Press shops, coil stockists and foundries keep asking us how to get dies, coils and slabs from one bay to the next where there are no rails and the crane doesn't reach. I want our own heavy load transfer cart for that: a plain flat deck, battery powered, running on ordinary indoor concrete. Someone walks beside it with a radio remote, with a wired pendant as backup. We'd build about 40 a year, each one to order for a single customer.

It has to carry 15 t at 25 m/min and climb a 2% ramp. Loads are up to 4.5 m by 1.8 m. They won't always sit centrally, so allow the centre of the load to be 900 mm off lengthways and 250 mm sideways. Cranes often land one end first, so expect half the load on the end of an empty deck. Keep the cart within 5.5 m long, 2.6 m wide and 700 mm high. It must turn round inside a 9.5 m circle and cross a 20 mm step under one side. Sites unload with a 5 t crane, so the empty cart has to weigh less than that. I'd like three hours of driving per charge from the 48 V traction chargers they already own. They must be able to service the battery with a load still on deck, and tow a dead cart away. People work around it, so it needs warning signals, a stop within reach on either side, and it should notice obstacles ahead when driving either way.

Price it in the middle of the market: cost matters, but a cart stuck in an aisle costs the customer more. We have a normal fabrication and machine shop with welding, cutting, folding, turning, milling and painting. Foundries, forges, moulders, platers, gear cutters and the usual component suppliers are all within reach.

**Design reasoning**

**Turning a long cart in a 9.5 m circle**

I start with a deck of 5,000 x 2,200 mm, which leaves a margin round the largest load. A steered axle 3.5 m from a fixed one, at 45 degrees of lock, turns about a point 3.5 m to the side. The far corner then sweeps √((3.5 + 1.1)² + 4.1²) = 6.2 m, a 12.3 m circle. That fails. Four steered and driven wheels would do it, but with four steering drives to pay for. Two fixed wheels steered by their difference in speed, with casters at the other end, turn about the middle of the drive axle. The far corner sweeps √(4.1² + 1.1²) = 4.25 m, so the circle is 8.5 m.

I put the drive axle 1,600 behind the deck's middle. A load landed on the rear edge has a lever of 900 about it. Summed by its pieces, the cart weighs 4.4 t. With its weight near the middle, it stays down to 4.4 x 1,600 / 900 = 7.8 t. The brief asks for 7.5 t, which a cart of 3.9 t would miss at 6.9 t.

**An uneven floor and an off-centre load want opposite things**

The casters sit 570 either side of a pivot. Fixed solidly, a 20 mm step would twist the frame by 20 / 1,140 = 0.0175 rad. At an estimated frame stiffness of 1.2 MN m/rad, that is 21 kN m. A free rocker removes this twist, but then the drive wheels alone resist roll. At the limits I set myself, 1,000 lengthways and 300 across, the roll moment is 147 kN x 0.3 = 44 kN m, or 26 kN off one wheel. With the load toward the casters that wheel carries only about 26 kN, so nothing is left.

So the rocker is sprung. A polyurethane spring of 6 kN/mm at 685 gives 2.8 MN m/rad. In series with the frame, and preloaded by 1 mm, the step now costs about 16 kN m, and the casters share the roll. The lighter drive wheel keeps an estimated 13 kN at the worst corner. Stops at 1.2 degrees allow 24 mm between the casters.

**Wheels**

I hold the polyurethane treads to 1 N/mm² of diameter x width. The heaviest drive wheel load is an estimated 97 kN, which a 350 x 280 wheel takes at 0.99. Its shaft has a spherical roller bearing on each side, so each carries about half the wheel load, and the inner one also takes the chain's pull. A caster may see 115 kN. Two 300 x 100 wheels would be at 1.9, but four are at 0.96, and narrow wheels at separate speeds scrub less than one wide one.

The hard case is the step under one outer caster wheel, which may briefly carry the whole caster, an estimated 124 kN. Its centre is 58 from the fork leg, so the 50 mm axle sees 124 kN x 58 / 12,270 mm³ = 586 MPa. That decides quenched and tempered 42CrMo4, with a yield of 650. The slewing ring sees 124 kN and 42 kN m together, against ratings of 560 kN or 53 kN m. The two shares add up to 1.01, just over its capacity.

**Fitting the drives under the deck**

With 4.4 t of cart, gross weight is 190 kN. A 2% ramp plus 2% rolling resistance needs 7.6 kN, or 7.6 x 0.175 / 2 = 0.67 kN m a wheel. A 3 kW, 1,500 rpm brushless motor gives 19.1 N m. Through 66:1 at 88% that is 1,100 N m rated, and 2,600 at peak.

Reducer, motor and brake are 750 long, while the wheel shaft ends 522 from the centreline, so two gearmotors don't fit in line with the wheels. I set one ahead of the axle and one behind, each driving by duplex chain at 13:26 behind a 33:1 reducer. Both drives then use the same pieces. The reducer slides 26 between dowels to tension the chain. At peak, chain pull is 1,400 N m / 0.053 m = 26 kN, so I specify output bearings for 27 kN overhung. Reducer makers usually add a quarter for so small a sprocket, which makes 33, so stronger bearings have to be agreed with the supplier. The motor sprocket slides on over a key, because pressing it on would load the reducer's bearings.

The spring brakes hold 30 N m at each motor. For towing, a nut behind a hole in a side skirt draws each brake's lever, and a cam on the rod opens the stop loop, so the cart can't start with a brake released.

**A battery that comes out from under a load**

A deck hatch is useless with a die standing on it. The 24 lead-acid cells, 48 V and 330 Ah, therefore lie in a drawer below the cross members. It rolls 1,720 out to the right, until the tray and its feet are 22 clear of the deck's edge. Sixteen tubes of 70 bore carry charging gas out through the beams, 616 cm² against the 610 required at 16.5 A.

Level driving takes 3.8 kN x 0.42 m/s = 1.6 kW at the wheels, or about 2.3 kW from the battery with losses and controls. At 80% discharge, 12.7 kWh lasts about five hours.

**Making forty a year**

At this volume the frame is welded from profile-cut plate and sawn sections, mostly S235, with S355 at the rocker. A point load at mid-span with the casters swung forward gives 147 x 3.83 / 4 = 141 kN m. Deck and four long beams together have about 1.0 million mm³ at the vent holes, so roughly 140 MPa, and own weight adds about 20, of S235's 235. A load to one side and fatigue aren't in that. Bearing pads and pivot bores are machined after welding, which would otherwise pull them out of line. Wheel cores and bearing housings repeat enough to be sand cast. Skirts are flat 2 mm sheet that one person can unscrew.

Motor phases and signals run in separate grommeted lanes through the cross members to a control box at the drive end. The stops in each side beam are linked from one to the next through rubber bushes in the outriggers. The front cables pass over the rocker in conduits, and none crosses a joint that moves in driving. The battery is unplugged before its drawer rolls out. The frame lies on its back for the wheel sets, gearmotors, chains, brake releases and the rocker with its casters. Then the control box goes on, the battery drawer slides in from the right, and the skirts come last. Chains are oiled through a lid, and a caster's mounting bolts are reached through its fork.

**Against the brief**

The changes still asked for below aren't in the model that follows. The feet, the exact wheel loads, the frame's open sums, the casters, the answer on ramped edges, the side lamps, the protection at the sides and the test of the rolling turns hold up its release.

- Payload of 15 t: not shown, and to be tested. The treads come within 4% of their limit on estimates, so exact wheel loads have to be worked out, with the frame's side load and fatigue. Load size: met when centred, with 250 to spare at each end and 200 at each side. Set 900 forward and 250 across, the largest sweeps 2 x √(4.75² + 1.15²) = 9.8 m: must it turn inside 9.5 too?
- Speed: met, π x 0.35 x 1,500 / 66 = 25 m/min. Ramp: met, 0.67 of 1.1 kN m. Floor: each slab has to be checked for 97 kN under a drive wheel and 115 under a caster.
- Size: met, 5,000 x 2,330 over the lifting eyes x 632 high of 5,500 x 2,600 x 700, which leaves 135 a side for the pressure-sensitive edges. Turning circle: 8.5 m on the spot; with every turn started rolling and the load at the worst corner, to be tested against the 9.5 m.
- Mass under 5 t: met as drawn, 4.4 t. The changes and the crane's slings must share the other 0.6 t, still to be summed.
- One end landed first: missed. The 7.8 t that the rear edge holds is only 4% over half the load, and a crane that lands it with a bump uses that up. The rear end needs two feet let down for loading and unloading, with switches in the stop loop. Their posts, locks and switches have to be worked out. They must stay clear of the floor by more than the treads sink, or the load pins them. At the other end, with the caster wheels trailing 835 in from the edge, the limit is 4.4 x 1,665 / 835 = 8.8 t, to be tested.
- Off-centre load: carrying it is open as for the payload, and standing turns are missed. Scrub may ask 2,500 N m a wheel where the lighter one grips 13 x 0.6 x 0.175 = 1.4 kN m. From about 400 toward the casters, a turn should be entered rolling. So the PLC has to start every turn rolling. The axle's middle may travel 9.5 - 8.5 = 1.0 m meanwhile, which is to be tested.
- Step of 20 mm: missed at full load over a square edge. Pushing one caster up it takes 47 x 75 / 130 = 27 kN with the load centred, and more with the load toward the casters. The drives have 2 x 2.6 / 0.175 = 30 kN at peak, less 4 for rolling resistance. A ramped edge at creep speed is the most to allow. Two caster bearings have about 76 kN static capacity against 124, and a fork leg may yield locally at its weld. The empty cart lifts its other caster from about 15 mm. For 124 kN on one wheel the casters need stronger bearings, fork legs and slewing rings, to be worked out together with a tread that briefly stands 124,000 / (300 x 100) = 4.1 N/mm². More drive force wouldn't take a square edge: with the load 900 toward the casters, they carry 134 of the 190 kN, and one needs 67 x 75 / 130 = 39 kN where the drive wheels grip 56 x 0.6 = 34. So the edge has to be ramped: may the sites do that?
- Three hours of driving: about five by calculation; to be tested.
- Battery access under load: met for watering, with the cells 77 clear of the deck. To lift the tray past a 1.8 m load set 250 to the right, the drawer needs at least 28 more travel. Towing: to be tested, with a separate tow bar on the side lifting eyes. A released cart has no brakes and must stay on the bar or chocks.
- Warnings: missed at the sides. A beacon with a sounder sits behind a window at each end, so its light hardly shows from there. Each side needs a lamp, and with it another cable into the control box, whose signal glands are full. Stops within reach: met by hand for distance, with four in each side beam and one on the panel. A single one a side would be 3.1 m from the drive end; with four, no point of a side is more than 0.7 m from one. The side ones are only 550 mm up and the panel's 230, where ISO 13850 advises 600, so they take a stoop, and a foot can't strike the side ones. The risk assessment has to settle this. Obstacle sensors face both ways, with stopping distance to be tested. Whether one an end, off the middle, sees the full width has to be worked out. Protection at the sides: missed, as nothing watches them in a turn on the spot. Each side needs a pressure-sensitive edge on the skirts that a foot can strike too, out past the lifting eyes and removable with the battery skirt. At full speed the far corner would do 0.42 x 4.25 / 0.84 = 2.1 m/s, so in a turn on the spot the PLC has to hold the wheels to a fifth of full speed, and the corner to 0.42 m/s. In a rolling turn about one standing wheel it would still swing sideways at 0.42 x 4.1 / 1.68 = 1.0 m/s, so in every turn the PLC must also keep the two wheels' speeds within 0.17 m/s of each other, which holds that to 0.41 m/s. The edge's give has to cover the stopping distance from there.
- Radio and pendant: receiver and pendant socket are fitted; the handsets are bought separately and still to be matched.
- Customers' chargers: to be checked. The 48 V, 63 A socket must suit each site's plug, and charging must end at 16.5 A or less.
- Price: not costed.

design.py (build123d, millimetres) builds the pieces and their assembly, and ends with product, the parts list, where each made piece names the folder of its shop programs. Its other words: bodies: what moves as one, the first standing still; joins: how the copies of a body hold; joints: a tree, each at 0 in the pose drawn; stops: copies that meet at the end of a range; couples: gears, screws, belts and cables; rolls: how it runs on the floor; cables: drawn only; order: each copy with the way it comes from, and how far; show: about six seconds of the product at work; along: threaded on before the wire is fixed; bends: pressed aside as the other moves; carries: the load of its use; yearly: how many are made in a year; spec: the ratings, loads, sizes and flows of such a product; drives: what moves each axis; tools: tool points with their payload; unit: two parts of one bought reducer or screw. Part 1 of 5:

FILE: design.py
"""Trackless heavy load transfer cart, 15 t: two chain-driven wheels, two four-wheel casters on a sprung levelling rocker, 48 V battery."""

import math

from build123d import *


# ================================================================ sizes

SIDES = (1, -1)  # right, left
CLEAR = {3: 3.4, 4: 4.5, 5: 5.5, 6: 6.6, 8: 9, 10: 11, 12: 13.5, 16: 17.5, 20: 22}  # ISO 273 medium
LOCK_T = 3.4  # DIN 25201 wedge lock washers; the other screws of frame and running gear are set with thread locker
TOOLING_D = 6.6  # holes by which a wide piece is screwed to the fixture plate

# ---- deck and edge beams
DECK_W, DECK_L, DECK_T, DECK_R = 2200, 5000, 12, 10
FLOOR_GAP, SKIRT_H, BEAM_H = 50, 390, 180
BEAM_Z = FLOOR_GAP + SKIRT_H
DECK_Z = BEAM_Z + BEAM_H
FRAME_L, SIDE_X = 4980, 1040
FLANGE_W, FLANGE_T, WEB_T = 80, 10, 8  # the edge beams are welded from flats, not rolled
WEB_H, WEB_Z = BEAM_H - 2 * FLANGE_T, BEAM_Z + BEAM_H / 2
END_FLANGE_W, END_WEB_T = 40, 10
END_FLANGE_L = 2 * SIDE_X - FLANGE_W
END_Y = FRAME_L / 2 - END_FLANGE_W - END_WEB_T

# ---- axes
# Load zone: the centre of 15 t lies within 1,000 of the deck's middle along it, and within 300 across.
# In it no tread bears more than 1 N/mm2 of diameter x width, and scrubbing the casters round from rest at friction 0.6 asks up to 2,500 N m of each wheel.
# The lighter drive wheel keeps 21 kN up to 500 forward, and 13 kN at the zone's front corners, where a turn is entered rolling.
TRACK, AXLE_Y, WHEEL_D, WHEEL_W = 1680, 1600, 350, 280
AXLE_Z = WHEEL_D / 2
ROCKER_Y, ROCKER_Z, ROCKER_SWING = -1945, 500, 1.2  # the swing takes a bump of 24 under one caster
CASTER_X, TRAIL, CASTER_D, CASTER_W, TREAD_CROWN = 570, 280, 300, 100, 2

# ---- frame under the deck
MAIN_X, MAIN_W, MAIN_WALL, VENT_D = 870, 100, 10, 10
CROSS_W, CROSS_WALL, CROSS_PITCH, BATTERY_PITCH = 70, 8, 490, 465
CROSS_L = 2 * MAIN_X - MAIN_W
BATTERY_BAYS = (4, 5)  # a bay lies behind the cross member of its number
BAYS = [BATTERY_PITCH if k in BATTERY_BAYS else CROSS_PITCH for k in range(1, 8)]
CROSS_YS = [AXLE_Y + CROSS_PITCH - CROSS_W / 2 - sum(BAYS[:k]) for k in range(len(BAYS) + 1)]  # backs of the webs; the second lies over the drive axle
RIB_XS, RIB_H, RIB_T = (-410, 0, 410), 80, 8
LANE_Z, LANE_D, PHASE_X, SIGNAL_X = 505, 50, 100, 250  # cable lanes; the battery's is in the middle
LANE_XS = (-SIGNAL_X, -PHASE_X, 0, PHASE_X, SIGNAL_X)
LUG_T, LUG_EYE, LUG_EYE_X, LUG_R = 20, 26, DECK_W / 2 + 30, 35  # for a 4.75 t shackle, clear of the deck's edge; also for towing
LUG_Y = CROSS_YS[2] + RIB_T / 2
BEARER_T, BEARER_GAP, BEARER_BELLY, BELLY_XS = 25, 320, 60, (200, 480)
CONDUIT_D, CONDUIT_WALL, CONDUIT_L, NOTCH_W = 20, 2, 400, 20.3  # keeps the front cables off the rocker
END_RIB_L = END_Y + ROCKER_Y - BEARER_GAP / 2 - BEARER_T
BEARER_RIB_L = CROSS_YS[-1] - ROCKER_Y - BEARER_GAP / 2 - BEARER_T

# ---- gas vents over the battery
# EN 62485-3 asks 610 cm2 for 24 cells at 16.5 A: 16 tubes give 616 under the deck, and the floor gap is the inlet.
PLAIN_BAYS = [k for k in range(1, len(CROSS_YS)) if k not in BATTERY_BAYS]
GAS_TUBE_D, GAS_TUBE_WALL, GAS_TUBE_OUT, GAS_PITCH, GAS_Z = 76, 3, 8, 110, 560
GAS_HOLE = GAS_TUBE_D + 1
GAS_TUBE_X = MAIN_X - MAIN_W / 2 - GAS_TUBE_OUT
GAS_TUBE_L = SIDE_X + WEB_T / 2 + GAS_TUBE_OUT - GAS_TUBE_X
GAS_YS = [CROSS_YS[k] + (BATTERY_PITCH + CROSS_WALL) / 2 + (n - 1.5) * GAS_PITCH for k in BATTERY_BAYS for n in range(4)]
VENT_RIB_H, SCALLOP, SCALLOPS = 100, (120, 50), (160, 340)
SIDE_STOP_YS, SIDE_STOP_Z = (-1945, -620, 700, 1930), 550  # emergency stops in each side beam: the nearest is never more than 0.7 m away
LOOP_X, LOOP_Z, LOOP_D = 960, 480, CONDUIT_D - 2 * CONDUIT_WALL  # their cables run from one to the next through the outriggers, under the gas vents

# ---- skirts
SHEET_T, SEAM, COVER_LEG = 2, 1, 38
HANGER_W, SEAM_HANGER_W, HANGER_T = 40, 50, 6
HANGER_X, HANGER_Y = SIDE_X + FLANGE_W / 2 - SHEET_T, FRAME_L / 2 - SHEET_T
SCREW_ROWS = (28, SKIRT_H - 16)  # above the skirt's lower edge
SEAM_SCREW, MID_SCREW, CORNER_SCREW = 11, 535, HANGER_W / 2
FRONT_SCREWS = (SEAM_SCREW, MID_SCREW, HANGER_X - CORNER_SCREW)
RECESS_X, REAR_SCREWS, REAR_WINDOW_X = 430, (485, HANGER_X - CORNER_SCREW), 680
DOOR_Y, DOOR_VENT_D, DOOR_VENT_PITCH = 500, 40, 250
SIDE_HANGERS = {-1: (1120, 1720), 1: (1220, 1850)}  # front and rear: clear of the casters' sweep and of the wheel sets
SIDE_SCREWS = {end: (DOOR_Y + SEAM_SCREW, *ys, HANGER_Y - CORNER_SCREW) for end, ys in SIDE_HANGERS.items()}
BEACON_X, BEACON_WINDOW, BEACON_SILL, BEACON_ARCH = 310, (110, 135), 147, 30
BEACON_D, BEACON_BASE_H, BEACON_LENS_H, BEACON_BACK, BEACON_FEET = 98, 66, 105, 45, 56
BEACON_BRACKET = dict(width=84, shelf=154, lip=52, depth=96, pitch=48, drop=33, screw=5, back=BEACON_BACK, feet=BEACON_FEET)
SENSOR_X, SENSOR_WINDOW, SENSOR_SILL = -320, (80, 48), 145
SENSOR_D, SENSOR_H, SENSOR_BACK, SENSOR_FEET = 60, 56, 31, 40
SENSOR_BRACKET = dict(width=68, shelf=149, lip=22, depth=92, pitch=44, drop=14, screw=4, back=SENSOR_BACK + 44, feet=SENSOR_FEET)

# ---- wheel set, along the axle from the wheel's middle outward
CORE_D, CORE_RIM_D, CORE_HUB_D, CORE_WEB, CORE_DRAFT, CORE_FILLET = 285, 240, 126, 24, 2, 10
WHEEL_SEAT, BEARING_D, BEARING_OD, BEARING_W = 80, 70, 125, 31  # H7/k6; spherical roller bearing 22214
K6, N6, P7, SLIDE = 0.012, 0.03, 0.04, 0.02  # on the seats of a keyed hub and a turning inner ring; off that of a turning outer ring, and a shaft that slides in
SHRINK = 0.05  # the wheel sprocket is shrunk on: the fit carries the reversing torque, and the keys back it up
SEAL_D, SEAL_OD, SEAL_W, SEAL_STOP_D, SEAL_STOP = 90, 110, 12, 94, 3  # DIN 3760
SEAL_LEAD_D, SEAL_LEAD_L = 85.5, 5  # DIN 3760 lead-in of the hardened and ground tracks
COLLAR_L, SLEEVE_L, SLEEVE_BORE, NUT_W, RELIEF = 30, 32, BEARING_D + 0.1, 14, 4
INNER_BEARING = -WHEEL_W / 2 - COLLAR_L - BEARING_W
OUTER_BEARING = WHEEL_W / 2 + SLEEVE_L
SPROCKET_SEAT, SPROCKET_L = 65, 68
SPROCKET_AT = INNER_BEARING - SLEEVE_L - SPROCKET_L
SPROCKET_KEYS_AT = SPROCKET_AT + SPROCKET_L / 2 + 1.5  # two keys, opposite each other
SHAFT_ENDS = (SPROCKET_AT - NUT_W - 3, OUTER_BEARING + BEARING_W + NUT_W + 3)
SHAFT_THREADS, SHAFT_PITCH, SHAFT_THREAD_L = (60, 70), 2, 15
WHEEL_KEY, SPROCKET_KEY = (22, 14, 160, 9, 5.4), (18, 11, 63, 7, 4.4)  # DIN 6885: width, height, length, depth in shaft, in hub
PINION_KEY, MOTOR_KEY = (14, 9, 90, 5.5, 3.8), (8, 7, 50, 4, 3.3)
HOUSING_GAP, HOUSING_W, HOUSING_D, HOUSING_H, HOUSING_DRAFT = 13, 60, 165, 95, 1.5
HOUSING_WALL = COLLAR_L - HOUSING_GAP
HOUSING_AT = WHEEL_W / 2 + HOUSING_GAP + HOUSING_W / 2
FOOT_L, FOOT_T, FOOT_BOLTS, SPOT_D, SPOT_DEPTH = 280, 30, 224, 40, 2
DOWEL_D, DOWEL_L, DOWEL_PITCH, NIPPLE_SEAT_D = 10, 24, 140, 16
COVER_D, COVER_T, COVER_PCD, COVER_THREAD_L = 162, 12, 145, 16
NIPPLE_X, COVER_SEAT_H, HOUSING_TOOLING = SPOT_DEPTH - HOUSING_D / 2, 4, [(80, s * 87) for s in SIDES]

# ---- chain stage ISO 606 16B-2, 13 : 26
CHAIN_PITCH, ROLLER_D, ROW_PITCH, TOOTH_W, LINKS = 25.4, 15.88, 31.88, 15.8, 44
PINION_TEETH, WHEEL_TEETH, TOOTH_TIP, ROLLER_SEAT = 13, 26, 5, 8.1
SIDE_RELIEF, RELIEF_R = 3.3, CHAIN_PITCH  # on both sides of each row: the tips enter the chain with 3.9 to spare each way
RELIEF_H = math.sqrt(RELIEF_R**2 - (RELIEF_R - SIDE_RELIEF) ** 2)
PINION_R, SPROCKET_R = (CHAIN_PITCH / 2 / math.sin(math.pi / z) for z in (PINION_TEETH, WHEEL_TEETH))
FREE_LINKS = LINKS - (PINION_TEETH + WHEEL_TEETH) / 2
CENTRES = CHAIN_PITCH / 4 * (FREE_LINKS + math.sqrt(FREE_LINKS**2 - 2 * ((WHEEL_TEETH - PINION_TEETH) / math.pi) ** 2))
CHAIN_X = TRACK / 2 + SPROCKET_AT
OUTPUT_D, OUTPUT_L, PINION_L, END_WASHER_D, END_WASHER_T = 50, 100, 101, 70, 12
PINION_BORE = OUTPUT_D + SLIDE  # slides onto the reducer's DIN 748 k6 shaft end with mounting paste; the key drives it, and the end bolt clamps it to the shoulder

# ---- gearmotor, bed and pedestal
RATIO, REDUCER_H, REDUCER_L, REDUCER_FOOT_W, REDUCER_FOOT_T = 33, 180, 380, 340, 35
REDUCER_BODY_L, REDUCER_FOOT_AT, REDUCER_FEET = 340, 30, [(y, z) for y in (-132, 132) for z in (-55, -315)]
FOOT_SLOT, TAKE_UP = 30, 26  # the reducer can move out by a pair of links to tension the chain
SLOT_OFFSET = TAKE_UP - FOOT_SLOT / 2
MOTOR_FLANGE_D, MOTOR_FLANGE_T, MOTOR_SPIGOT, MOTOR_PCD, MOTOR_SHAFT = 250, 14, 180, 215, 28  # IEC 60072 FF215
MOTOR_L, TERMINAL_TOP, POWER_PLUG_AT, SIGNAL_PLUG_AT, SIGNAL_PLUG_Y = 250, 130, 84, 36, 22
BED_T, PLATE_T, TIE_Y = 20, 20, 60
BED_Z = BEAM_Z - BED_T
MOTOR_Z = BED_Z - REDUCER_H
MOTOR_Y = math.sqrt(CENTRES**2 - (MOTOR_Z - AXLE_Z) ** 2)
BED_OUTLINE = [(495, -200), (1050, -200), (1050, 200), (715, 200), (635, 280), (635, 485), (175, 485), (175, -20), (495, -20)]
GUIDE_PLAY, GUIDE_HOLE = 0.1, DOWEL_D - 0.03  # the reducer's foot slides between four dowels, which keep the sprockets in line
GUIDE_DOWELS = [(CHAIN_X - edge + s * (DOWEL_D / 2 + GUIDE_PLAY), MOTOR_Y + SLOT_OFFSET + end * DOWEL_PITCH / 2)
                for s, edge in zip(SIDES, (REDUCER_FOOT_AT, REDUCER_BODY_L)) for end in SIDES]
PAD_L, PAD_W, PAD_T = 300, 80, 25
PAD_Z = AXLE_Z + HOUSING_H
PEDESTAL_H, PEDESTAL_TOP, PEDESTAL_FOOT = BED_Z - PAD_Z - PAD_T, 350, 170
JACK_X, JACK_Y, JACK_DROP, JACK_LUG, JACK_SCREW_L = 405, 102, 20, (60, 40), 70
GUARD_X, GUARD_W, GUARD_FOOT, BAFFLE_T, BAFFLE_GAP = CHAIN_X - 20, 84, 40, 4, 2
HUB_SLOT, PINION_SLOT, NOSE_SLOT = 120, 90, 128
LID_AT, LID_WINDOW, LID_SIZE, LID_SCREWS = (205, 130), (105, 90), (130, 136), 116  # to oil the chain, feel its slack and reach its joining link
GUARD_TOP, GUARD_LOW = BED_Z - SHEET_T / 2, FLOOR_GAP + SHEET_T / 2
GUARD_RUN = [(-125, GUARD_TOP), (-125, GUARD_LOW + 70), (-55, GUARD_LOW), (295, GUARD_LOW), (405, GUARD_LOW + 110), (405, GUARD_TOP)]
GUARD_LINE = [(GUARD_RUN[0][0] - GUARD_FOOT, GUARD_TOP), *GUARD_RUN, (GUARD_RUN[-1][0] + GUARD_FOOT, GUARD_TOP)]
GUARD_BOLTS = [(y, w) for y in (GUARD_LINE[0][0] + 16, GUARD_LINE[-1][0] - 16) for w in (18, GUARD_W - 18)]

# ---- brake release for towing: a nut behind each side skirt draws one brake's lever by a rod, which a clevis keeps from turning
# Within the lever's free play a cam on the rod forces a limit switch open in the stop loop. Drawn by 20, the rod stands 14 out of the skirt.
RELEASE_Z, RELEASE_R, RELEASE_EYE_T, SPANNER_HOLE = -37, 165, 7.8, 40
RELEASE_D, RELEASE_ROD_L, RELEASE_ROD_OUT = 8, 910, 14
RELEASE_X, RELEASE_Y = 1060, MOTOR_Y + RELEASE_R
RELEASE_LEG, RELEASE_WALL, RELEASE_HEEL, RELEASE_ENDS = 100, 8, 24, (-25, BEAM_Z - MOTOR_Z)  # the post, an angle
CLEVIS_W, CLEVIS_SLOT, CLEVIS_L, CLEVIS_NOSE, CLEVIS_NECK_D, CLEVIS_NECK_L = 16, 32, 48, 10, 14, 12  # DIN 71752 G 8x32
CLIP_GROOVE, CLIP_D, CLIP_T, CLIP_AT = 6, 12, 0.7, CLEVIS_W + 0.2  # DIN 6799
CAM_AT, CAM_L, CAM_DS, CAM_LOW_L, CAM_SLOPE, CAM_BORE = 40, 40, (18, 28), 8, 30, 8.2
LIMIT_AT, LIMIT_RISE, LIMIT_W, LIMIT_DEPTH, LIMIT_TOP, LIMIT_SCREWS = 46, 40, 31, 30, 55, 20  # EN 50047
PLUNGER_D, PLUNGER_Y, PLUNGER_ROLLER_D, PLUNGER_ROLLER_Z = 10, RELEASE_HEEL - RELEASE_WALL, 11, -25

# ---- casters
CASTER_CORE_D, CASTER_RIM_D, CASTER_HUB_D, CASTER_WEB, CASTER_DRAFT = 250, 214, 146, 26, 4
BALL_D, BALL_OD, BALL_W, BALL_SHOULDER, SPACER_OD, SPACER_L = 50, 110, 27, 98, 64, 8  # ball bearing 6310-2RS, with C3 clearance for its P7 seat
FORK_GAP = 2 * CASTER_W + 3 * SPACER_L + 0.6  # play for the welded legs; the axle's nut draws them onto the spacers
LEG_OUT = FORK_GAP / 2 + PLATE_T
CASTER_WHEEL_ZS = [s * z for s in SIDES for z in ((CASTER_W + SPACER_L) / 2, LEG_OUT + SPACER_L + CASTER_W / 2)]  # one wheel on each side of each leg
STACK_END = LEG_OUT + CASTER_W + 2 * SPACER_L
SPACER_ZS = [0, *[s * (z - SPACER_L / 2) for z in (FORK_GAP / 2, LEG_OUT + SPACER_L, STACK_END) for s in SIDES]]
LEG_TOP, LEG_R, LEG_TOOLING = (-170, 170), 55, [(-260, 110), (-90, 85)]
SLEW_D, SLEW_OD, SLEW_H, SLEW_STEP, SLEW_SEAT, SLEW_PLAY = 342, 486, 56, 11.5, 3, 0.1  # light slewing ring, balls 20 on 414; the outer ring turns with the fork
SLEW_TRACK, SLEW_BALL, SLEW_PCDS, SLEW_BOLTS = 414, 20, (368, 460), 24
SLEW_TURN = 360 / SLEW_BOLTS
# All bolts are checked on the cart: the caster's four and the inner ring's from below through the crown,
# and the outer ring's from above as the fork swings them out from under the rocker.
CROWN_Z, CROWN_T, CROWN_D, CROWN_BORE, CROWN_LAND_D = 310, 25, 500, 80, 330
ACCESS_DS, ACCESS_TURNS = {12: 30, 20: 48}, [middle + k * SLEW_TURN for middle, reach in ((0, 2), (180, 2), (270, 1)) for k in range(-reach, reach + 1)]
CROWN_TOOLING = [(x, y) for x in (-50, 50) for y in (-50, 50)]
SLEW_Z = CROWN_Z + CROWN_T - SLEW_SEAT
TOP_PLATE_Z, TOP_PLATE_T, TOP_PLATE_D, TOP_PLATE_BORE, PLATE_R = SLEW_Z + SLEW_H - SLEW_SEAT, 25, 410, 170, 20
TOP_PLATE_BOLTS, TOP_PLATE_TOOLING = ([(a * x, b * y) for a in SIDES for b in SIDES] for x, y in ((75, 100), (120, 45)))
SOLE_Z, SOLE_END = TOP_PLATE_Z + TOP_PLATE_T, (440, 304)
HEAD_D, HEAD_T, HEAD_FLATS = 70, 12, 60
CASTER_THREAD, CASTER_PITCH, CASTER_NUT_W, CASTER_THREAD_L, CASTER_RELIEF = 45, 1.5, 15, 16, 3
AXLE_L = 2 * STACK_END + 17

# ---- rocker
ROCKER_L, ROCKER_W, ROCKER_WEB_T, ROCKER_INSIDE, ROCKER_CAP_T, ROCKER_END_T = 1500, 160, 15, 110, 15, 12
ROCKER_WEB_H = 2 * (ROCKER_Z - SOLE_Z - PLATE_T)
ROCKER_GUSSET, GUSSET_XS = (78, 120), (CASTER_X - 120, CASTER_X + 15)  # they keep the slewing rings' seats flat
PIN_D, PIN_PLAY, BUSH_OD, BUSH_PRESS, BUSH_L, BUSH_FLANGE_D, BUSH_FLANGE_T = 70, 0.05, 80, 0.08, 80, 100, 5  # pin f7, bush H7/s6
BUSH_BORE = PIN_D + 0.12  # closes by 0.07 when the bush is pressed in
BOSS_D, BOSS_BORE, EYE_D, WELD_GAP, WELD_BEVEL, THRUST_WASHER_T, END_PLAY = 110, 76, 100, 0.15, 6, 3, 1
BOSS_L = BEARER_GAP - 2 * (BUSH_FLANGE_T + THRUST_WASHER_T) - END_PLAY
KEEPER_AT, KEEPER_SIZE, KEEPER_T, KEEPER_FLAT, KEEPER_BOLTS, KEEPER_DROP = BEARER_GAP / 2 + BEARER_T, (130, 44), 10, 25, 90, 50
PIN_ENDS, KEEPER_SLOT, GREASE_AT, GREASE_D = (-KEEPER_AT - 3, KEEPER_AT + 22), KEEPER_T + 0.8, 125, 5
STOP_X, STOP_H, STOP_TONGUE = 785, 120, 150  # the stop's outer face; the sole's end meets its tongue
STOP_Z = ROCKER_Z + STOP_X * math.tan(math.radians(ROCKER_SWING)) - (ROCKER_Z - SOLE_Z - PLATE_T) / math.cos(math.radians(ROCKER_SWING))
# Two springs pass a share of an off-centre load's roll moment to the casters, so that the lighter drive wheel keeps its grip.
SPRING_X, SPRING_D, SPRING_BORE, SPRING_H, SPRING_PRELOAD = 685, 125, 27, 63, 1  # DIN 9835, drawn at its free height
SPRING_SEAT_W, SPRING_SEAT_T, SPRING_PIN_D, SPRING_PIN_L = 150, 25, 28, 50  # the spring is pushed tight over its pin, and stays with the shelf when that drops
SPRING_Z = DECK_Z - SPRING_SEAT_T - SPRING_H + SPRING_PRELOAD
SHELF_X, SHELF_Z = 600, SPRING_Z - PLATE_T  # the rocker steps down here

# ---- battery
CELL_L, CELL_W, CELL_H, CELL_GAP, POLE_X, POLE_H, LINK_T = 180, 158, 305, 1, 55, 15, 4
CUP_D, CUP_BORE, CUP_H, POLE_SCREW_L = 32, 27, 13, 20  # each pole screw's moulded head seals in its connector's cup: no live metal lies bare
CELLS_ALONG, CELLS_ACROSS = 6, 4
CELL_XS = [(k - (CELLS_ALONG - 1) / 2) * (CELL_L + CELL_GAP) for k in range(CELLS_ALONG)]
CELL_YS = [((CELLS_ACROSS - 1) / 2 - k) * (CELL_W + CELL_GAP) for k in range(CELLS_ACROSS)]
SHORT_LINK, LONG_LINK = CELL_L + CELL_GAP - 2 * POLE_X, CELL_W + CELL_GAP
TRAY_T, TRAY_L, TRAY_W, TRAY_H, TRAY_END_H = 4, 1088, 652, 318, 356
HOOK_SLOT, HOOK_SLOT_Y, HOOK_SLOT_DROP = (36, 22), 290, 24  # outside the last row of poles
TRAY_FOOT_W, TRAY_FOOT_T, TRAY_FOOT_L, TRAY_BOLTS, TRAY_BOLT_OUT, TRAY_BOLT_HOLE = 50, 5, 620, 580, 30, 14
TRAY_BOLT_X = TRAY_L / 2 + TRAY_T + TRAY_BOLT_OUT
TRAY_Z, TRAY_PLAY = 70, 1.5
POLE_Z = TRAY_Z + TRAY_T + CELL_H + POLE_H
FUSE_SPAN, LEAD_PITCH, CLEAT_XS, CLEAT_DROP = 120, 18, (200, 500), 12  # the main fuse is bolted to the plus pole
LEAD_YS = (CELL_YS[0] + FUSE_SPAN - LEAD_PITCH, CELL_YS[0] + FUSE_SPAN)  # minus, plus
PLUG_X, PLUG_Y = 740, CROSS_YS[3] - 85  # an arm's length inside the right battery skirt
PLUG_L, PLUG_H, PLUG_POLES, PLUG_SCREWS, PLUG_PLATE, PLUG_PLATE_T = 90, 33, 35, (30, 60), (100, 130), 8

# ---- battery drawer: unplugged, it rolls out to the right until the whole tray is clear of the deck, to be watered or lifted off
RAIL_H, RAIL_W, RAIL_T, RAIL_L, RAIL_Z, RAIL_GAP, DRAWER_TRAVEL = 88, 56, 12, 2120, 96, 2, 1720
TRACK_ROLLER_D, TRACK_ROLLER_W, STUD_D, STUD_L, STUD_NUT_HOLE = 62, 29, 24, 49.5, 56  # stud track roller KR 62
RAIL_INSIDE = RAIL_H - 2 * RAIL_T  # hot-rolled track channel with parallel flanges: the rollers have 2 of play
ROLLER_BLOCK, DRAWER_STOP_L, LOCK_THREAD_L = (100, RAIL_INSIDE - 2 * WELD_GAP, 25), 40, 20
ROLLER_X = (RAIL_L - ROLLER_BLOCK[0]) / 2
DRAWER_Y, DRAWER_Z = TRAY_W / 2 + TRAY_PLAY, RAIL_Z - (RAIL_INSIDE - TRACK_ROLLER_D) / 2
RAIL_Y = DRAWER_Y + 2 * RAIL_W + RAIL_GAP
LOCK_Y = RAIL_Y - RAIL_W + ROLLER_BLOCK[2] / 2
DRAWER_TIE_W, DRAWER_TIE_T, DRAWER_TIES = 120, 12, (TRAY_BOLT_X, -TRAY_BOLT_X, 0, -900)
DRAWBAR_T, DRAWBAR_H, GRIP, GRIP_PITCH = 8, 250, (130, 40), 200
GUIDE_T, TRAY_KEY = 10, (60, 50, 8)  # the key passes between the two outer guides; turned round, it lands on the inner one
GUIDE_X = TRAY_L / 2 + TRAY_T + TRAY_FOOT_W + TRAY_PLAY
POST_W, POST_T, POST_Z, POST_BOLTS = 80, 8, 55, 26

# ---- control box: u to the right and v up as the operator sees them, w out from the backplate
BOX_W, BOX_H, BOX_D, BOX_Y, BOX_Z, BOX_LIP, BOX_EAR = 840, 350, 210, 2230, 235, 25, 40
BOX_IN = BOX_W - 2 * SHEET_T
BAR_W, BAR_H, BAR_L, BAR_BACK, BOX_BOLTS = 40, BEAM_Z - BOX_Z - BOX_H / 2, 370, 125, (55, BOX_D - 55)
BAR_X = BOX_W / 2 + BAR_W / 2
BACKPLATE, BACKPLATE_T = (770, 290), 8  # aluminium, bedded in sealant on the back wall: it leads the drivers' heat to the sinks
BACKPLATE_SCREWS = [(u, v) for u in (-372, -60, 60, 372) for v in (-136, 136)]
SINK_L, SINK_BASE, FINS, FIN_T, FIN_H, FIN_PITCH = 240, 10, 20, 3, 50, 12  # 1 m2 of fins outside the box: 210 W at 35 K
SINK_W, SINK_PLAY = (FINS - 1) * FIN_PITCH + FIN_T, 4
SINK_SCREWS = [(s * 6 * FIN_PITCH, v) for s in SIDES for v in (-105, 105)]
STANDOFF_D, CLINCH_D, DRAIN_D, DRAIN_U = 4.2, 6.4, 5, 380
GASKET_T, GASKET_GAP = 3, 2  # free, and squeezed
BACK_W = SHEET_T + BACKPLATE_T  # the backplate's face
PANEL_W = BOX_D + GASKET_GAP - BACK_W  # the panel's inner face
PANEL_EDGE = 13
ROW_SCREWS = [(u, s * (BOX_H / 2 - PANEL_EDGE)) for u in (-390, -130, 130, 390) for s in SIDES]
PANEL_SCREWS = ROW_SCREWS + [(-s * (BOX_W / 2 - PANEL_EDGE), 0) for s in SIDES]
POST_TOP, BUS_W, BUS_T, EAR_T = 50, 24, 4, 4
LUG_L, LUG_AXIS, LUG_PALM = 45, 8, 4
GLAND_D, GLAND_W = 50, POST_TOP + LUG_AXIS
POWER_D, PHASE_D, CHARGE_D, SIGNAL_D, WIRE_D = 14, 11, 8, 7, 4
POWER_WAYS, PHASE_WAYS, SIGNAL_WAYS, REAR_WAY = (-9, 9), (-12, 0, 12), (-16, -8, 0, 8, 16), 9
PLUS_U, MINUS_U, PLUS_V, MINUS_V = POWER_WAYS[1], -55, -118, -80
DRIVER_U, DRIVER_V, PHASE_POSTS, PHASE_V = 150, -60, (-35, 0, 35), 0
SWITCH_V, SWITCH_POSTS, SWITCH_SHAFT, CONTACTOR_POSTS = 55, 80, 8, 74
CONTACTOR_V = PLUS_V + CONTACTOR_POSTS / 2
LINK_VS = (SWITCH_V - SWITCH_POSTS / 2, PLUS_V + CONTACTOR_POSTS)
ROW_V, SOCKET_DEPTH, BUTTON_DEPTH = -5, 38, 42
LOOP_V = -155  # the panel's wires hang down to here, so that it can be laid on the floor while wired
UNITS = {  # on the backplate: places, and screws about each place
    "Motor driver": ([(-s * DRIVER_U, DRIVER_V) for s in SIDES], [(u, v) for u in (-54, 54) for v in (-72, 72)]),
    "Contactor": ([(PLUS_U, CONTACTOR_V)], [(-32, 20), (32, 20)]),
    "Main switch": ([(PLUS_U, SWITCH_V)], [(-31, 0), (31, 0)]),
    "Charge fuse": ([(62, 70)], [(0, -41), (0, 41)]),
    "Precharge resistor": ([(62, -25)], [(0, -31), (0, 31)]),
    "Safety relay": ([(-315, 97)], [(-48, 0), (48, 0)]),
    "PLC": ([(295, -65)], [(-48, 56), (48, -56)]),
    "Converter": ([(265, 55)], [(0, -43), (0, 43)]),
    "Radio receiver": ([(340, 62)], [(0, -51), (0, 51)]),
    "Terminal strip": ([(-302, -100)], [(-66, 0), (66, 0)]),
}
UNIT_SCREWS = [(u + du, v + dv) for places, screws in UNITS.values() for u, v in places for du, dv in screws]
BOARD_AT, BOARD_SIZE, BOARD_T, BOARD_STANDOFF = (-300, 0), (150, 110), 1.6, 14
BOARD_HOLES = [(u, v) for u in (-69, 0, 69) for v in (-49, 49)]
BOARD_FUSE, BOARD_FUSE_PITCH = (-58, -26), 22.5  # pin 1 of the fuse holder
BOARD_W, HEADER_PITCH, HEADER_H, BOARD_PLUG_H, PLC_POLES = BOARD_STANDOFF - BACKPLATE_T, 5.08, 12, 22, 7
BOARD_PLUGS = {  # pin 1 of each header on the relay board
    "supply": (-58, -40), "charge pilot": (-26, -40), "safety relay": (6, -40), "plc": (28, -40),
    "contactor": (-56, 40), "right brake": (-26, 40), "left brake": (4, 40), "front beacon": (34, 40), "rear beacon": (52, 40),
}
BUTTON_D, GAUGE_D, SOCKET_NOSE, FLANGE_SCREWS = 22, 52, 44, 76  # IEC 60947-5-1 holes, 22.3
BUTTONS = {
    "Key switch": [(-235, ROW_V)], "Emergency stop": [(-80, ROW_V)], "Start button": [(135, 25)], "Stop button": [(135, -35)],
    "Mode selector": [(195, ROW_V)], "Pendant socket": [(260, ROW_V)], "Speed knob": [(330, 25), (330, -35)], "Antenna": [(260, 105)],
    "Switch handle": UNITS["Main switch"][0],
}
GAUGE_AT, SOCKET_AT, BUTTON_HOLE = (-160, ROW_V), (-325, ROW_V), BUTTON_D + 0.3


# ================================================================ features that pieces share

ON_FLOOR = (Align.CENTER, Align.CENTER, Align.MIN)
CUT = Mode.SUBTRACT
X, Y, Z = Vector(1, 0, 0), Vector(0, 1, 0), Vector(0, 0, 1)


def at(x=0.0, y=0.0, z=0.0, up=Z, along=None):
    """A place: the piece's z points along up, its x along along."""
    return Location(Plane((x, y, z), x_dir=(Z if abs(up.X) > 0.5 else X) if along is None else along, z_dir=up))


def rod(d, z0, z1, mode=Mode.ADD):
    with Locations((0, 0, min(z0, z1))):
        Cylinder(d / 2, abs(z1 - z0), align=ON_FLOOR, mode=mode)


def block(length, width, z0, z1, r=0.0, x=0.0, y=0.0, mode=Mode.ADD):
    with BuildSketch(Plane.XY.offset(z0)) as outline:
        with Locations((x, y)):
            RectangleRounded(length, width, r) if r else Rectangle(length, width)
    extrude(outline.sketch, z1 - z0, dir=Z, mode=mode)


def hexagon(across_flats, z0, z1, mode=Mode.ADD):
    with BuildSketch(Plane.XY.offset(z0)) as outline:
        RegularPolygon(across_flats / 2, 6, major_radius=False)
    extrude(outline.sketch, z1 - z0, dir=Z, mode=mode)


def turned(*points, mode=Mode.ADD):
    """Revolves a section of (diameter, z) points."""
    with BuildSketch(Plane.XZ) as section:
        Polygon(*[(d / 2, z) for d, z in points], align=None)
    revolve(section.sketch, Axis.Z, mode=mode)


def rims(piece, *circles):
    """The round edges about the axis, by (diameter, z)."""
    return [e for e in piece.edges().filter_by(GeomType.CIRCLE) if any(abs(2 * e.radius - d) < 0.25 and (e.arc_center - Z * z).length < 0.01 for d, z in circles)]


def keyseat(key, shaft_d, z, side=1):
    width, height, length, depth, _ = key
    with BuildSketch(Plane((side * (shaft_d / 2 - depth), 0, z), x_dir=Z, z_dir=side * X)) as seat:
        SlotOverall(length, width)
    extrude(seat.sketch, height, mode=CUT)


def keyway(key, bore, z0, z1, side=1):
    reach = bore / 2 + key[4]
    block(reach, key[0], z0, z1, x=side * reach / 2, mode=CUT)


def angle_bar(leg, wall, z0, z1):
    block(leg, wall, z0, z1, x=leg / 2, y=wall / 2)
    block(wall, leg, z0, z1, x=wall / 2, y=leg / 2)


def channel(height, flange, wall, length):
    block(height, flange, -length / 2, length / 2, y=flange / 2)
    block(height - 2 * wall, flange, -length / 2, length / 2, y=flange / 2 + wall, mode=CUT)


def folded(line, t, z0, z1):
    """Sheet along a middle line, bent with an inside radius of one thickness."""
    with BuildSketch(Plane.XY.offset(z0)) as section:
        with BuildLine():
            FilletPolyline(*line, radius=1.5 * t)
        trace(line_width=t)
    extrude(section.sketch, z1 - z0, dir=Z)


def cross_holes(d, depth, way, *points):
    with Locations(*[at(*p, up=way) for p in points]):
        Hole(d / 2, depth)


# ================================================================ deck and frame

def make_deck():
    with BuildPart() as deck:
        block(DECK_W, DECK_L, 0, DECK_T, DECK_R)
    return deck.part


def flat_bar(length, width, t):
    with BuildPart() as bar:
        Box(length, width, t, align=ON_FLOOR)
    return bar.part


def make_side_flange():
    return flat_bar(FRAME_L, FLANGE_W, FLANGE_T)


def make_side_web():
    with BuildPart() as web:
        block(FRAME_L, WEB_H, 0, WEB_T)
        with Locations(*[(y, GAS_Z - WEB_Z) for y in GAS_YS]):
            Hole(GAS_HOLE / 2)
        with Locations(*[(y, SIDE_STOP_Z - WEB_Z) for y in SIDE_STOP_YS]):
            Hole(BUTTON_HOLE / 2)
    return web.part


def make_end_flange():
    return flat_bar(END_FLANGE_L, END_FLANGE_W, FLANGE_T)


def make_end_web():
    with BuildPart() as web:
        with BuildSketch():
            Rectangle(END_FLANGE_L, BEAM_H)
            Rectangle(2 * SIDE_X - WEB_T, WEB_H)  # tongues between the side beams' flanges
        extrude(amount=END_WEB_T)
    return web.part


def make_main_beam():
    with BuildPart() as beam:
        block(MAIN_W, BEAM_H, -END_Y, END_Y, 2 * MAIN_WALL)
        block(MAIN_W - 2 * MAIN_WALL, BEAM_H - 2 * MAIN_WALL, -END_Y, END_Y, MAIN_WALL, mode=CUT)
        cross_holes(VENT_D, 2 * MAIN_WALL, Y, (0, -BEAM_H / 2, 0))
        cross_holes(GAS_HOLE, MAIN_W, X, *[(MAIN_W / 2, GAS_Z - WEB_Z, -y) for y in GAS_YS])
    return beam.part


def make_vent_tube():
    return washer(GAS_TUBE_D, GAS_TUBE_D - 2 * GAS_TUBE_WALL, GAS_TUBE_L)  # seal welded, so that no gas enters the main beam


def make_cross_member():
    with BuildPart() as member:
        channel(BEAM_H, CROSS_W, CROSS_WALL, CROSS_L)
        cross_holes(LANE_D, 2 * CROSS_WALL, Y, *[(LANE_Z - BEAM_Z - BEAM_H / 2, 0, x) for x in LANE_XS])
    return member.part


def bay_rib(pitch, height, scallops=()):
    with BuildPart() as rib:
        with BuildSketch():
            Rectangle(pitch - CROSS_WALL, height, align=(Align.MIN, Align.MAX))
            Rectangle(CROSS_W - CROSS_WALL + 1, CROSS_WALL, align=(Align.MIN, Align.MAX), mode=CUT)
            for x in scallops:
                with Locations((x, 0)):
                    RectangleRounded(SCALLOP[0], 2 * SCALLOP[1], 15, mode=CUT)
        extrude(amount=RIB_T)
    return rib.part


def make_deck_rib():
    return bay_rib(CROSS_PITCH, RIB_H)


def make_tail_rib():
    return bay_rib(END_Y - CROSS_YS[0], RIB_H)


def make_vent_rib():
    return bay_rib(BATTERY_PITCH, VENT_RIB_H, SCALLOPS)  # the gas runs along the deck through the scallops


def make_bearer_rib():
    return flat_bar(BEARER_RIB_L, RIB_H, RIB_T)


def make_end_rib():
    return flat_bar(END_RIB_L, RIB_H, RIB_T)


def make_outrigger():
    reach = SIDE_X - MAIN_X - MAIN_W / 2
    with BuildPart() as plate:
        with BuildSketch() as outline:
            Rectangle(reach - FLANGE_W / 2, BEAM_H, align=(Align.MIN, Align.CENTER))
            Rectangle(reach - WEB_T / 2, WEB_H, align=(Align.MIN, Align.CENTER))
            chamfer(outline.vertices().group_by(Axis.X)[-1], 10)  # clears the side beam's fillet welds
        extrude(amount=RIB_T)
        with Locations((LOOP_X - MAIN_X - MAIN_W / 2, LOOP_Z - WEB_Z)):
            Hole(LOOP_D / 2)
    return plate.part


def make_lifting_lug():
    eye, heel = Vector(LUG_EYE_X - SIDE_X - WEB_T / 2, WEB_H / 2 - LUG_R), Vector((FLANGE_W - WEB_T) / 2, -WEB_H / 2)
    tangent = eye + (heel - eye).normalized().rotate(Axis.Z, math.degrees(math.acos(LUG_R / (heel - eye).length))) * LUG_R
    with BuildPart() as lug:
        with BuildSketch() as outline:
            with BuildLine():
                Polyline(eye + Y * LUG_R, (0, WEB_H / 2), (0, -WEB_H / 2), heel, tangent)
                ThreePointArc(tangent, eye + X * LUG_R, eye + Y * LUG_R)
            make_face()
            chamfer(outline.vertices().group_by(Axis.X)[0], 10)
            with Locations(eye):
                Circle(LUG_EYE / 2, mode=CUT)
        extrude(amount=LUG_T)
    return lug.part


def make_rocker_bearer():
    top, low = DECK_Z - ROCKER_Z, BEAM_Z - ROCKER_Z
    half = [*zip(BELLY_XS, (low - BEARER_BELLY, low)), (CROSS_L / 2, low), (CROSS_L / 2, top)]
    with BuildPart() as bearer:
        with BuildSketch():
            Polygon(*half, *[(-x, y) for x, y in reversed(half)], align=None)
            with Locations(*[(s * SIGNAL_X, top) for s in SIDES]):
                SlotOverall(2 * NOTCH_W, NOTCH_W, rotation=90, mode=CUT)
        extrude(amount=BEARER_T)
        Hole(EYE_D / 2 + WELD_GAP)
        with Locations(*[(s * KEEPER_BOLTS / 2, -KEEPER_DROP) for s in SIDES]):
            Hole(10 / 2)
    return bearer.part


def make_conduit():
    with BuildPart() as tube:
        rod(CONDUIT_D, -CONDUIT_L / 2, CONDUIT_L / 2)
        Hole(CONDUIT_D / 2 - CONDUIT_WALL)
    return tube.part


def make_conduit_bush():
    with BuildPart() as bush:
        rod(CONDUIT_D, 0, 3)
        rod(CONDUIT_D - 2 * CONDUIT_WALL + 0.6, -12, 0)
        Hole(SIGNAL_D / 2 + 1.5)
    return bush.part


def make_pivot_eye():
    return sleeve(EYE_D, PIN_D, BEARER_T, WELD_BEVEL, 1)  # its welds are dressed flush


def make_rocker_stop():
    with BuildPart() as stop:
        with BuildSketch() as outline:
            Rectangle(BEARER_GAP, STOP_H, align=(Align.CENTER, Align.MAX))
            Rectangle(STOP_TONGUE, DECK_Z - STOP_Z, align=(Align.CENTER, Align.MAX))
            fillet(outline.vertices().group_by(Axis.Y)[1].sort_by(Axis.X)[1:3], 10)
        extrude(amount=PLATE_T)
    return stop.part


def make_spring_seat():
    return flat_bar(BEARER_GAP, SPRING_SEAT_W, SPRING_SEAT_T)


BED_THREADS = [(16, CHAIN_X + z, MOTOR_Y + SLOT_OFFSET + y) for y, z in REDUCER_FEET] + [(8, GUARD_X + w, y) for y, w in GUARD_BOLTS]


def make_drive_bed():
    with BuildPart() as bed:
        with BuildSketch() as outline:
            Polygon(*BED_OUTLINE, align=None)
            fillet(outline.vertices(), 15)
        extrude(amount=BED_T)
        for size, x, y in BED_THREADS:
            with Locations((x, y)):
                Hole(size / 2)
        with Locations(*GUIDE_DOWELS):
            Hole(GUIDE_HOLE / 2)
    return bed.part


def make_pedestal_web():
    with BuildPart() as web:
        with BuildSketch():
            Polygon((-PEDESTAL_FOOT / 2, 0), (PEDESTAL_FOOT / 2, 0), (PEDESTAL_TOP / 2, PEDESTAL_H), (-PEDESTAL_TOP / 2, PEDESTAL_H), align=None)
        extrude(amount=PLATE_T)
    return web.part


def make_pedestal_tie():
    half, haunch = HOUSING_AT - PLATE_T / 2, WHEEL_D + 5 - PAD_Z - PAD_T
    with BuildPart() as tie:
        with BuildSketch():
            Rectangle(2 * half, PEDESTAL_H, align=(Align.CENTER, Align.MIN))
            RectangleRounded(WHEEL_W + 26, 2 * haunch, 15, mode=CUT)  # arches over the tread
        extrude(amount=PLATE_T)
    return tie.part


def make_pedestal_gusset():
    with BuildPart() as gusset:
        with BuildSketch():
            Polygon((0, 0), (30, 0), (40, PEDESTAL_H / 2), (40, PEDESTAL_H), (0, PEDESTAL_H), align=None)  # takes the located bearing's side load
        extrude(amount=PLATE_T)
    return gusset.part


def make_bearing_pad():
    with BuildPart() as pad:
        block(PAD_L, PAD_W, -PAD_T, 0)
        with GridLocations(FOOT_BOLTS, 0, 2, 1):
            Hole(20 / 2)
        with GridLocations(DOWEL_PITCH, 0, 2, 1):
            Hole(DOWEL_D / 2)
    return pad.part


def make_jack_lug():
    with BuildPart() as lug:
        block(*JACK_LUG, 0, PLATE_T)
        Hole(12 / 2)
    return lug.part


LIMIT_THREADS = [(LIMIT_AT + s * LIMIT_SCREWS / 2, 0, LIMIT_RISE) for s in SIDES]


def make_release_post():
    with BuildPart() as post:
        angle_bar(RELEASE_LEG, RELEASE_WALL, *RELEASE_ENDS)
        cross_holes(CLEAR[RELEASE_D], RELEASE_WALL, X, (0, RELEASE_HEEL, 0))
        cross_holes(4, RELEASE_WALL, Y, *LIMIT_THREADS)
    return post.part


POST_PATTERN = [(a * POST_BOLTS / 2, b * POST_BOLTS / 2) for a in SIDES for b in SIDES]
RAIL_THREADS = [(up, 0, side * MAIN_X + along) for side in SIDES for along, up in POST_PATTERN]
POST_HOLES = [(POST_W / 2 + along, 0, RAIL_Z - POST_Z + up) for along, up in POST_PATTERN]


def rail(threads=()):
    with BuildPart() as track:
        channel(RAIL_H, RAIL_W, RAIL_T, RAIL_L)
        cross_holes(STUD_NUT_HOLE, 2 * RAIL_T, Y, (0, 0, ROLLER_X))
        for place in threads:
            cross_holes(12, RAIL_T, Y, place)
    return track.part


def make_cradle_rail():
    return rail(RAIL_THREADS)


def make_cradle_post():
    with BuildPart() as post:
        angle_bar(POST_W, POST_T, 0, BEAM_Z - POST_Z)
        cross_holes(CLEAR[12], POST_T, Y, *POST_HOLES)
    return post.part


def make_box_bar():
    with BuildPart() as bar:
        block(BAR_L, BAR_W, 0, BAR_H, x=BAR_L / 2 - BAR_BACK)
        with Locations(*[(x, 0) for x in BOX_BOLTS]):
            Hole(10 / 2)
    return bar.part


def make_plug_plate():
    with BuildPart() as plate:
        block(*PLUG_PLATE, 0, PLUG_PLATE_T, 6, y=PLUG_PLATE[1] / 2)
        with Locations(*[(0, y) for y in PLUG_SCREWS]):
            Hole(6 / 2)
    return plate.part

# ================================================================ skirts, beacon and sensor

HANGER_HOLES = {  # x, y on the angle's outer faces
    "skirt": [(HANGER_W / 2, 0)],
    "seam": [(SEAM_HANGER_W / 2 + s * SEAM_SCREW, 0) for s in SIDES],
    "corner": [(CORNER_SCREW, 0), (0, CORNER_SCREW)],
}


def hanger(kind, leg=HANGER_W):
    with BuildPart() as angle:
        angle_bar(leg, HANGER_T, 0, SKIRT_H)
        for x, y in HANGER_HOLES[kind]:
            cross_holes(6, HANGER_T, X if y else Y, *[(x, y, z) for z in SCREW_ROWS])
    return angle.part


def make_skirt_hanger():
    return hanger("skirt")


def make_seam_hanger():
    return hanger("seam", SEAM_HANGER_W)


def make_corner_hanger():
    return hanger("corner")


def skirt(x0, x1, screws, beacon=None, sensor=None, vents=0):
    """A panel as seen from outside, from its lower edge up."""
    with BuildPart() as panel:
        with BuildSketch():
            with Locations(((x0 + x1) / 2, SKIRT_H / 2)):
                RectangleRounded(abs(x1 - x0), SKIRT_H, 1.5)
            with Locations(*[(x, z) for x in screws for z in SCREW_ROWS]):
                Circle(CLEAR[6] / 2, mode=CUT)
        extrude(amount=SHEET_T)
        with BuildSketch() as window:
            if beacon:
                with Locations((beacon, BEACON_SILL)):
                    Rectangle(*BEACON_WINDOW, align=(Align.CENTER, Align.MIN))
                fillet(window.vertices().group_by(Axis.Y)[-1], BEACON_ARCH)
                fillet(window.vertices().group_by(Axis.Y)[0], 3)
            if beacon or sensor:
                sizes = BEACON_BRACKET if beacon else SENSOR_BRACKET
                with Locations((beacon or sensor, sizes["shelf"] - sizes["drop"])), GridLocations(sizes["pitch"], 0, 2, 1):
                    Circle(CLEAR[sizes["screw"]] / 2)
            if sensor:
                with Locations((sensor, SENSOR_SILL)):
                    RectangleRounded(*SENSOR_WINDOW, 5, align=(Align.CENTER, Align.MIN))
            if vents:
                with Locations((0, 0.7 * SKIRT_H)), GridLocations(DOOR_VENT_PITCH, 0, vents, 1):
                    Circle(DOOR_VENT_D / 2)
        extrude(amount=SHEET_T, mode=CUT)
    return panel.part


def make_front_beacon_skirt():
    return skirt(SEAM / 2, HANGER_X, FRONT_SCREWS, beacon=BEACON_X)


def make_front_sensor_skirt():
    return skirt(-SEAM / 2, -HANGER_X, [-x for x in FRONT_SCREWS], sensor=SENSOR_X)


def make_rear_beacon_skirt():
    return skirt(RECESS_X, HANGER_X, REAR_SCREWS, beacon=REAR_WINDOW_X)


def make_rear_sensor_skirt():
    return skirt(-RECESS_X, -HANGER_X, [-x for x in REAR_SCREWS], sensor=-REAR_WINDOW_X)


def side_skirt(end, *spanner_holes):
    with BuildPart() as panel:
        block(HANGER_Y - DOOR_Y - SEAM / 2, SKIRT_H, 0, SHEET_T, 1.5, (HANGER_Y + DOOR_Y + SEAM / 2) / 2, SKIRT_H / 2)
        with Locations(*[(y, z) for y in SIDE_SCREWS[end] for z in SCREW_ROWS]):
            Hole(CLEAR[6] / 2)
        for y in spanner_holes:
            with Locations((y, MOTOR_Z - FLOOR_GAP)):
                Hole(SPANNER_HOLE / 2)
    return panel.part


def make_side_skirt():
    return side_skirt(-1)


def make_right_drive_skirt():
    return side_skirt(1, AXLE_Y - RELEASE_Y)


def make_left_drive_skirt():
    return side_skirt(1, AXLE_Y + RELEASE_Y)


def make_battery_skirt():
    return skirt(SEAM / 2 - DOOR_Y, DOOR_Y - SEAM / 2, [s * (DOOR_Y - SEAM_SCREW) for s in SIDES], vents=3)


COVER_LINE = [(-1.5 * SHEET_T, COVER_LEG - 2 * SHEET_T), (-1.5 * SHEET_T, -1.5 * SHEET_T), (COVER_LEG - 2 * SHEET_T, -1.5 * SHEET_T)]


def make_corner_cover():
    with BuildPart() as cover:
        folded(COVER_LINE, SHEET_T, 0, SKIRT_H)
        for x, y in HANGER_HOLES["corner"]:
            cross_holes(CLEAR[6], 3 * SHEET_T, X if y else Y, *[(x, y, z) for z in SCREW_ROWS])
    return cover.part


def bracket_line(sizes):
    """x runs in from the skirt's inner face, y up from the shelf's top."""
    return [(-1.5 * SHEET_T, -sizes["lip"]), (-1.5 * SHEET_T, -SHEET_T / 2), (sizes["depth"], -SHEET_T / 2)]


def bracket(sizes):
    with BuildPart() as shelf:
        folded(bracket_line(sizes), SHEET_T, -sizes["width"] / 2, sizes["width"] / 2)
        cross_holes(CLEAR[sizes["screw"]], 3 * SHEET_T, X, *[(0, -sizes["drop"], s * sizes["pitch"] / 2) for s in SIDES])
        cross_holes(CLEAR[4], 2 * SHEET_T, Y, *[(sizes["back"], 0, s * sizes["feet"] / 2) for s in SIDES])
    return shelf.part


def make_beacon_bracket():
    return bracket(BEACON_BRACKET)


def make_sensor_bracket():
    return bracket(SENSOR_BRACKET)


BEACON_OUTLET, SENSOR_CASE, SENSOR_CASE_Y = Y.rotate(Axis.Z, 45), 25, 43.5  # both plugs point away from the casters
BEACON_SOCKET, SENSOR_SOCKET = BEACON_OUTLET * (BEACON_D / 2 + 3) + Z * 30, (SENSOR_D / 2, SENSOR_CASE_Y, 28)
SOCKET_L, SIGNAL_PLUG_L = 10, 36  # IEC 61076-2-101 M12


def make_beacon_base():
    with BuildPart() as base:
        rod(BEACON_D, 0, BEACON_BASE_H)
        fillet(rims(base, (BEACON_D, 0)), 5)
        with Locations(at(*BEACON_SOCKET, BEACON_OUTLET)):
            rod(18, -5, 0)
            rod(12, 0, SOCKET_L)
        rod(BEACON_D - 8, 12, BEACON_BASE_H, CUT)
        rod(56, 12, 45)  # sounder
        rod(30, 45, BEACON_BASE_H + 60)  # lamp tower
        with GridLocations(BEACON_FEET, 0, 2, 1):
            Hole(4 / 2, 10)
    return base.part


def make_beacon_lens():
    with BuildPart() as lens:
        turned((0, 0), (BEACON_D - 2, 0), (BEACON_D - 15, BEACON_LENS_H), (0, BEACON_LENS_H))
        fillet(rims(lens, (BEACON_D - 15, BEACON_LENS_H)), 25)
        offset(amount=-2.5, openings=lens.faces().sort_by(Axis.Z)[0])
    return lens.part


def make_sensor_body():
    with BuildPart() as body:
        rod(SENSOR_D + 4, 0, 5)
        block(SENSOR_D, 44, 0, 5, y=22)
        block(SENSOR_D, SENSOR_CASE, 0, SENSOR_H, 3, y=SENSOR_CASE_Y)
        with Locations(at(*SENSOR_SOCKET, X)):
            rod(12, 0, SOCKET_L)
        with Locations((0, SENSOR_BRACKET["back"] - SENSOR_BACK)), GridLocations(SENSOR_FEET, 0, 2, 1):
            Hole(4 / 2, 10)
    return body.part


def make_sensor_hood():
    with BuildPart() as hood:
        turned((0, 5), (SENSOR_D, 5), (SENSOR_D - 4, SENSOR_H), (0, SENSOR_H))
        fillet(rims(hood, (SENSOR_D - 4, SENSOR_H)), 6)
    return hood.part


# ================================================================ wheel set

def wheel_blank(d, width, rim_d, hub_d, web, draft):
    """Rim, web and hub of a cast core."""
    depth = (width - web) / 2
    lean = depth * math.tan(math.radians(draft))
    rod(d, -width / 2, width / 2)
    with BuildSketch(Plane.XZ) as pockets:
        Polygon((hub_d / 2 + lean, web / 2), (rim_d / 2 - lean, web / 2), (rim_d / 2, width / 2), (hub_d / 2, width / 2), align=None)
        fillet(pockets.vertices().group_by(Axis.Y)[0], CORE_FILLET)
        mirror(about=Plane.XZ)
    revolve(pockets.sketch, Axis.Z, mode=CUT)


def make_drive_wheel_core():
    with BuildPart() as core:
        wheel_blank(CORE_D, WHEEL_W, CORE_RIM_D, CORE_HUB_D, CORE_WEB, CORE_DRAFT)
        Hole(WHEEL_SEAT / 2)
        chamfer(rims(core, *[(WHEEL_SEAT, s * WHEEL_W / 2) for s in SIDES]), 1)
        keyway(WHEEL_KEY, WHEEL_SEAT, -WHEEL_W / 2, WHEEL_W / 2)
    return core.part


def tread(d, core_d, width, crown=0.0):
    shoulders = [(d / 2 - crown, s * (width / 2 - 3)) for s in SIDES]
    with BuildPart() as band:
        with BuildSketch(Plane.XZ):
            with BuildLine():
                Polyline(shoulders[0], (core_d / 2, width / 2), (core_d / 2, -width / 2), shoulders[1])
                ThreePointArc(shoulders[1], (d / 2, 0), shoulders[0]) if crown else Line(shoulders[1], shoulders[0])
            make_face()
        revolve(axis=Axis.Z)
        fillet(rims(band, *[(2 * r, z) for r, z in shoulders]), 5)
    return band.part


def make_drive_tread():
    return tread(WHEEL_D, CORE_D, WHEEL_W)


def make_drive_shaft():
    (first, last), collar = SHAFT_ENDS, INNER_BEARING + BEARING_W
    with BuildPart() as shaft:
        turned((0, collar), (SEAL_LEAD_D, collar), (SEAL_D, collar + SEAL_LEAD_L), (SEAL_D, -WHEEL_W / 2), (0, -WHEEL_W / 2))
        rod(BEARING_D + N6, SPROCKET_AT + SPROCKET_L + 2, last - SHAFT_THREAD_L - RELIEF)
        rod(WHEEL_SEAT + K6, -WHEEL_W / 2, WHEEL_W / 2 - 2)
        rod(SPROCKET_SEAT + SHRINK, first + SHAFT_THREAD_L + RELIEF, 0)
        for d, end, way in zip(SHAFT_THREADS, SHAFT_ENDS, (1, -1)):
            rod(d, end, end + way * SHAFT_THREAD_L)
            rod(d - 3, end, 0)
        chamfer(rims(shaft, *zip(SHAFT_THREADS, SHAFT_ENDS)), 1.5)
        chamfer(rims(shaft, (SPROCKET_SEAT, first + SHAFT_THREAD_L + RELIEF), (BEARING_D, SPROCKET_AT + SPROCKET_L + 2),
                     (WHEEL_SEAT, WHEEL_W / 2 - 2)), 1)
        keyseat(WHEEL_KEY, WHEEL_SEAT, 0)
        for s in SIDES:
            keyseat(SPROCKET_KEY, SPROCKET_SEAT, SPROCKET_KEYS_AT, s)
    return shaft.part


def sleeve(outside, bore, length, lead=0.5, bore_lead=None):
    with BuildPart() as tube:
        rod(outside, 0, length)
        Hole(bore / 2)
        for d, size in ((outside, lead), (bore, bore_lead or lead)):
            chamfer(rims(tube, (d, 0), (d, length)), size)
    return tube.part


def seal_sleeve(d):
    lead = SEAL_LEAD_L * (d - SEAL_LEAD_D) / (SEAL_D - SEAL_LEAD_D)
    with BuildPart() as track:
        turned((0, 0), (SEAL_LEAD_D, 0), (d, lead), (d, SLEEVE_L - lead), (SEAL_LEAD_D, SLEEVE_L), (0, SLEEVE_L))
        Hole(SLEEVE_BORE / 2)
        chamfer(rims(track, (SLEEVE_BORE, 0), (SLEEVE_BORE, SLEEVE_L)), 1)
    return track.part


def make_seal_sleeve():
    return seal_sleeve(SEAL_D)


def housing_blank(base, face):
    """The casting, drafted from its middle, out to the given base and cover face."""
    foot_top = HOUSING_H - FOOT_T - SPOT_DEPTH
    with BuildSketch(Plane.XY.offset(HOUSING_W / 2)) as outline:
        Circle(HOUSING_D / 2)
        Rectangle(foot_top, HOUSING_D, align=(Align.MIN, Align.CENTER))
        with Locations((foot_top, 0)):
            Rectangle(base - foot_top, FOOT_L, align=(Align.MIN, Align.CENTER))
        fillet(outline.vertices().filter_by_position(Axis.X, foot_top - 1, foot_top + 1), 6)
    extrude(outline.sketch, HOUSING_W / 2 - COVER_SEAT_H, taper=HOUSING_DRAFT)
    extrude(-outline.sketch.face(), HOUSING_W / 2, taper=HOUSING_DRAFT)
    with BuildSketch(Plane.XY.offset(HOUSING_W - COVER_SEAT_H)) as seat:
        Circle(COVER_D / 2)
    extrude(seat.sketch, face - HOUSING_W + COVER_SEAT_H, taper=HOUSING_DRAFT)
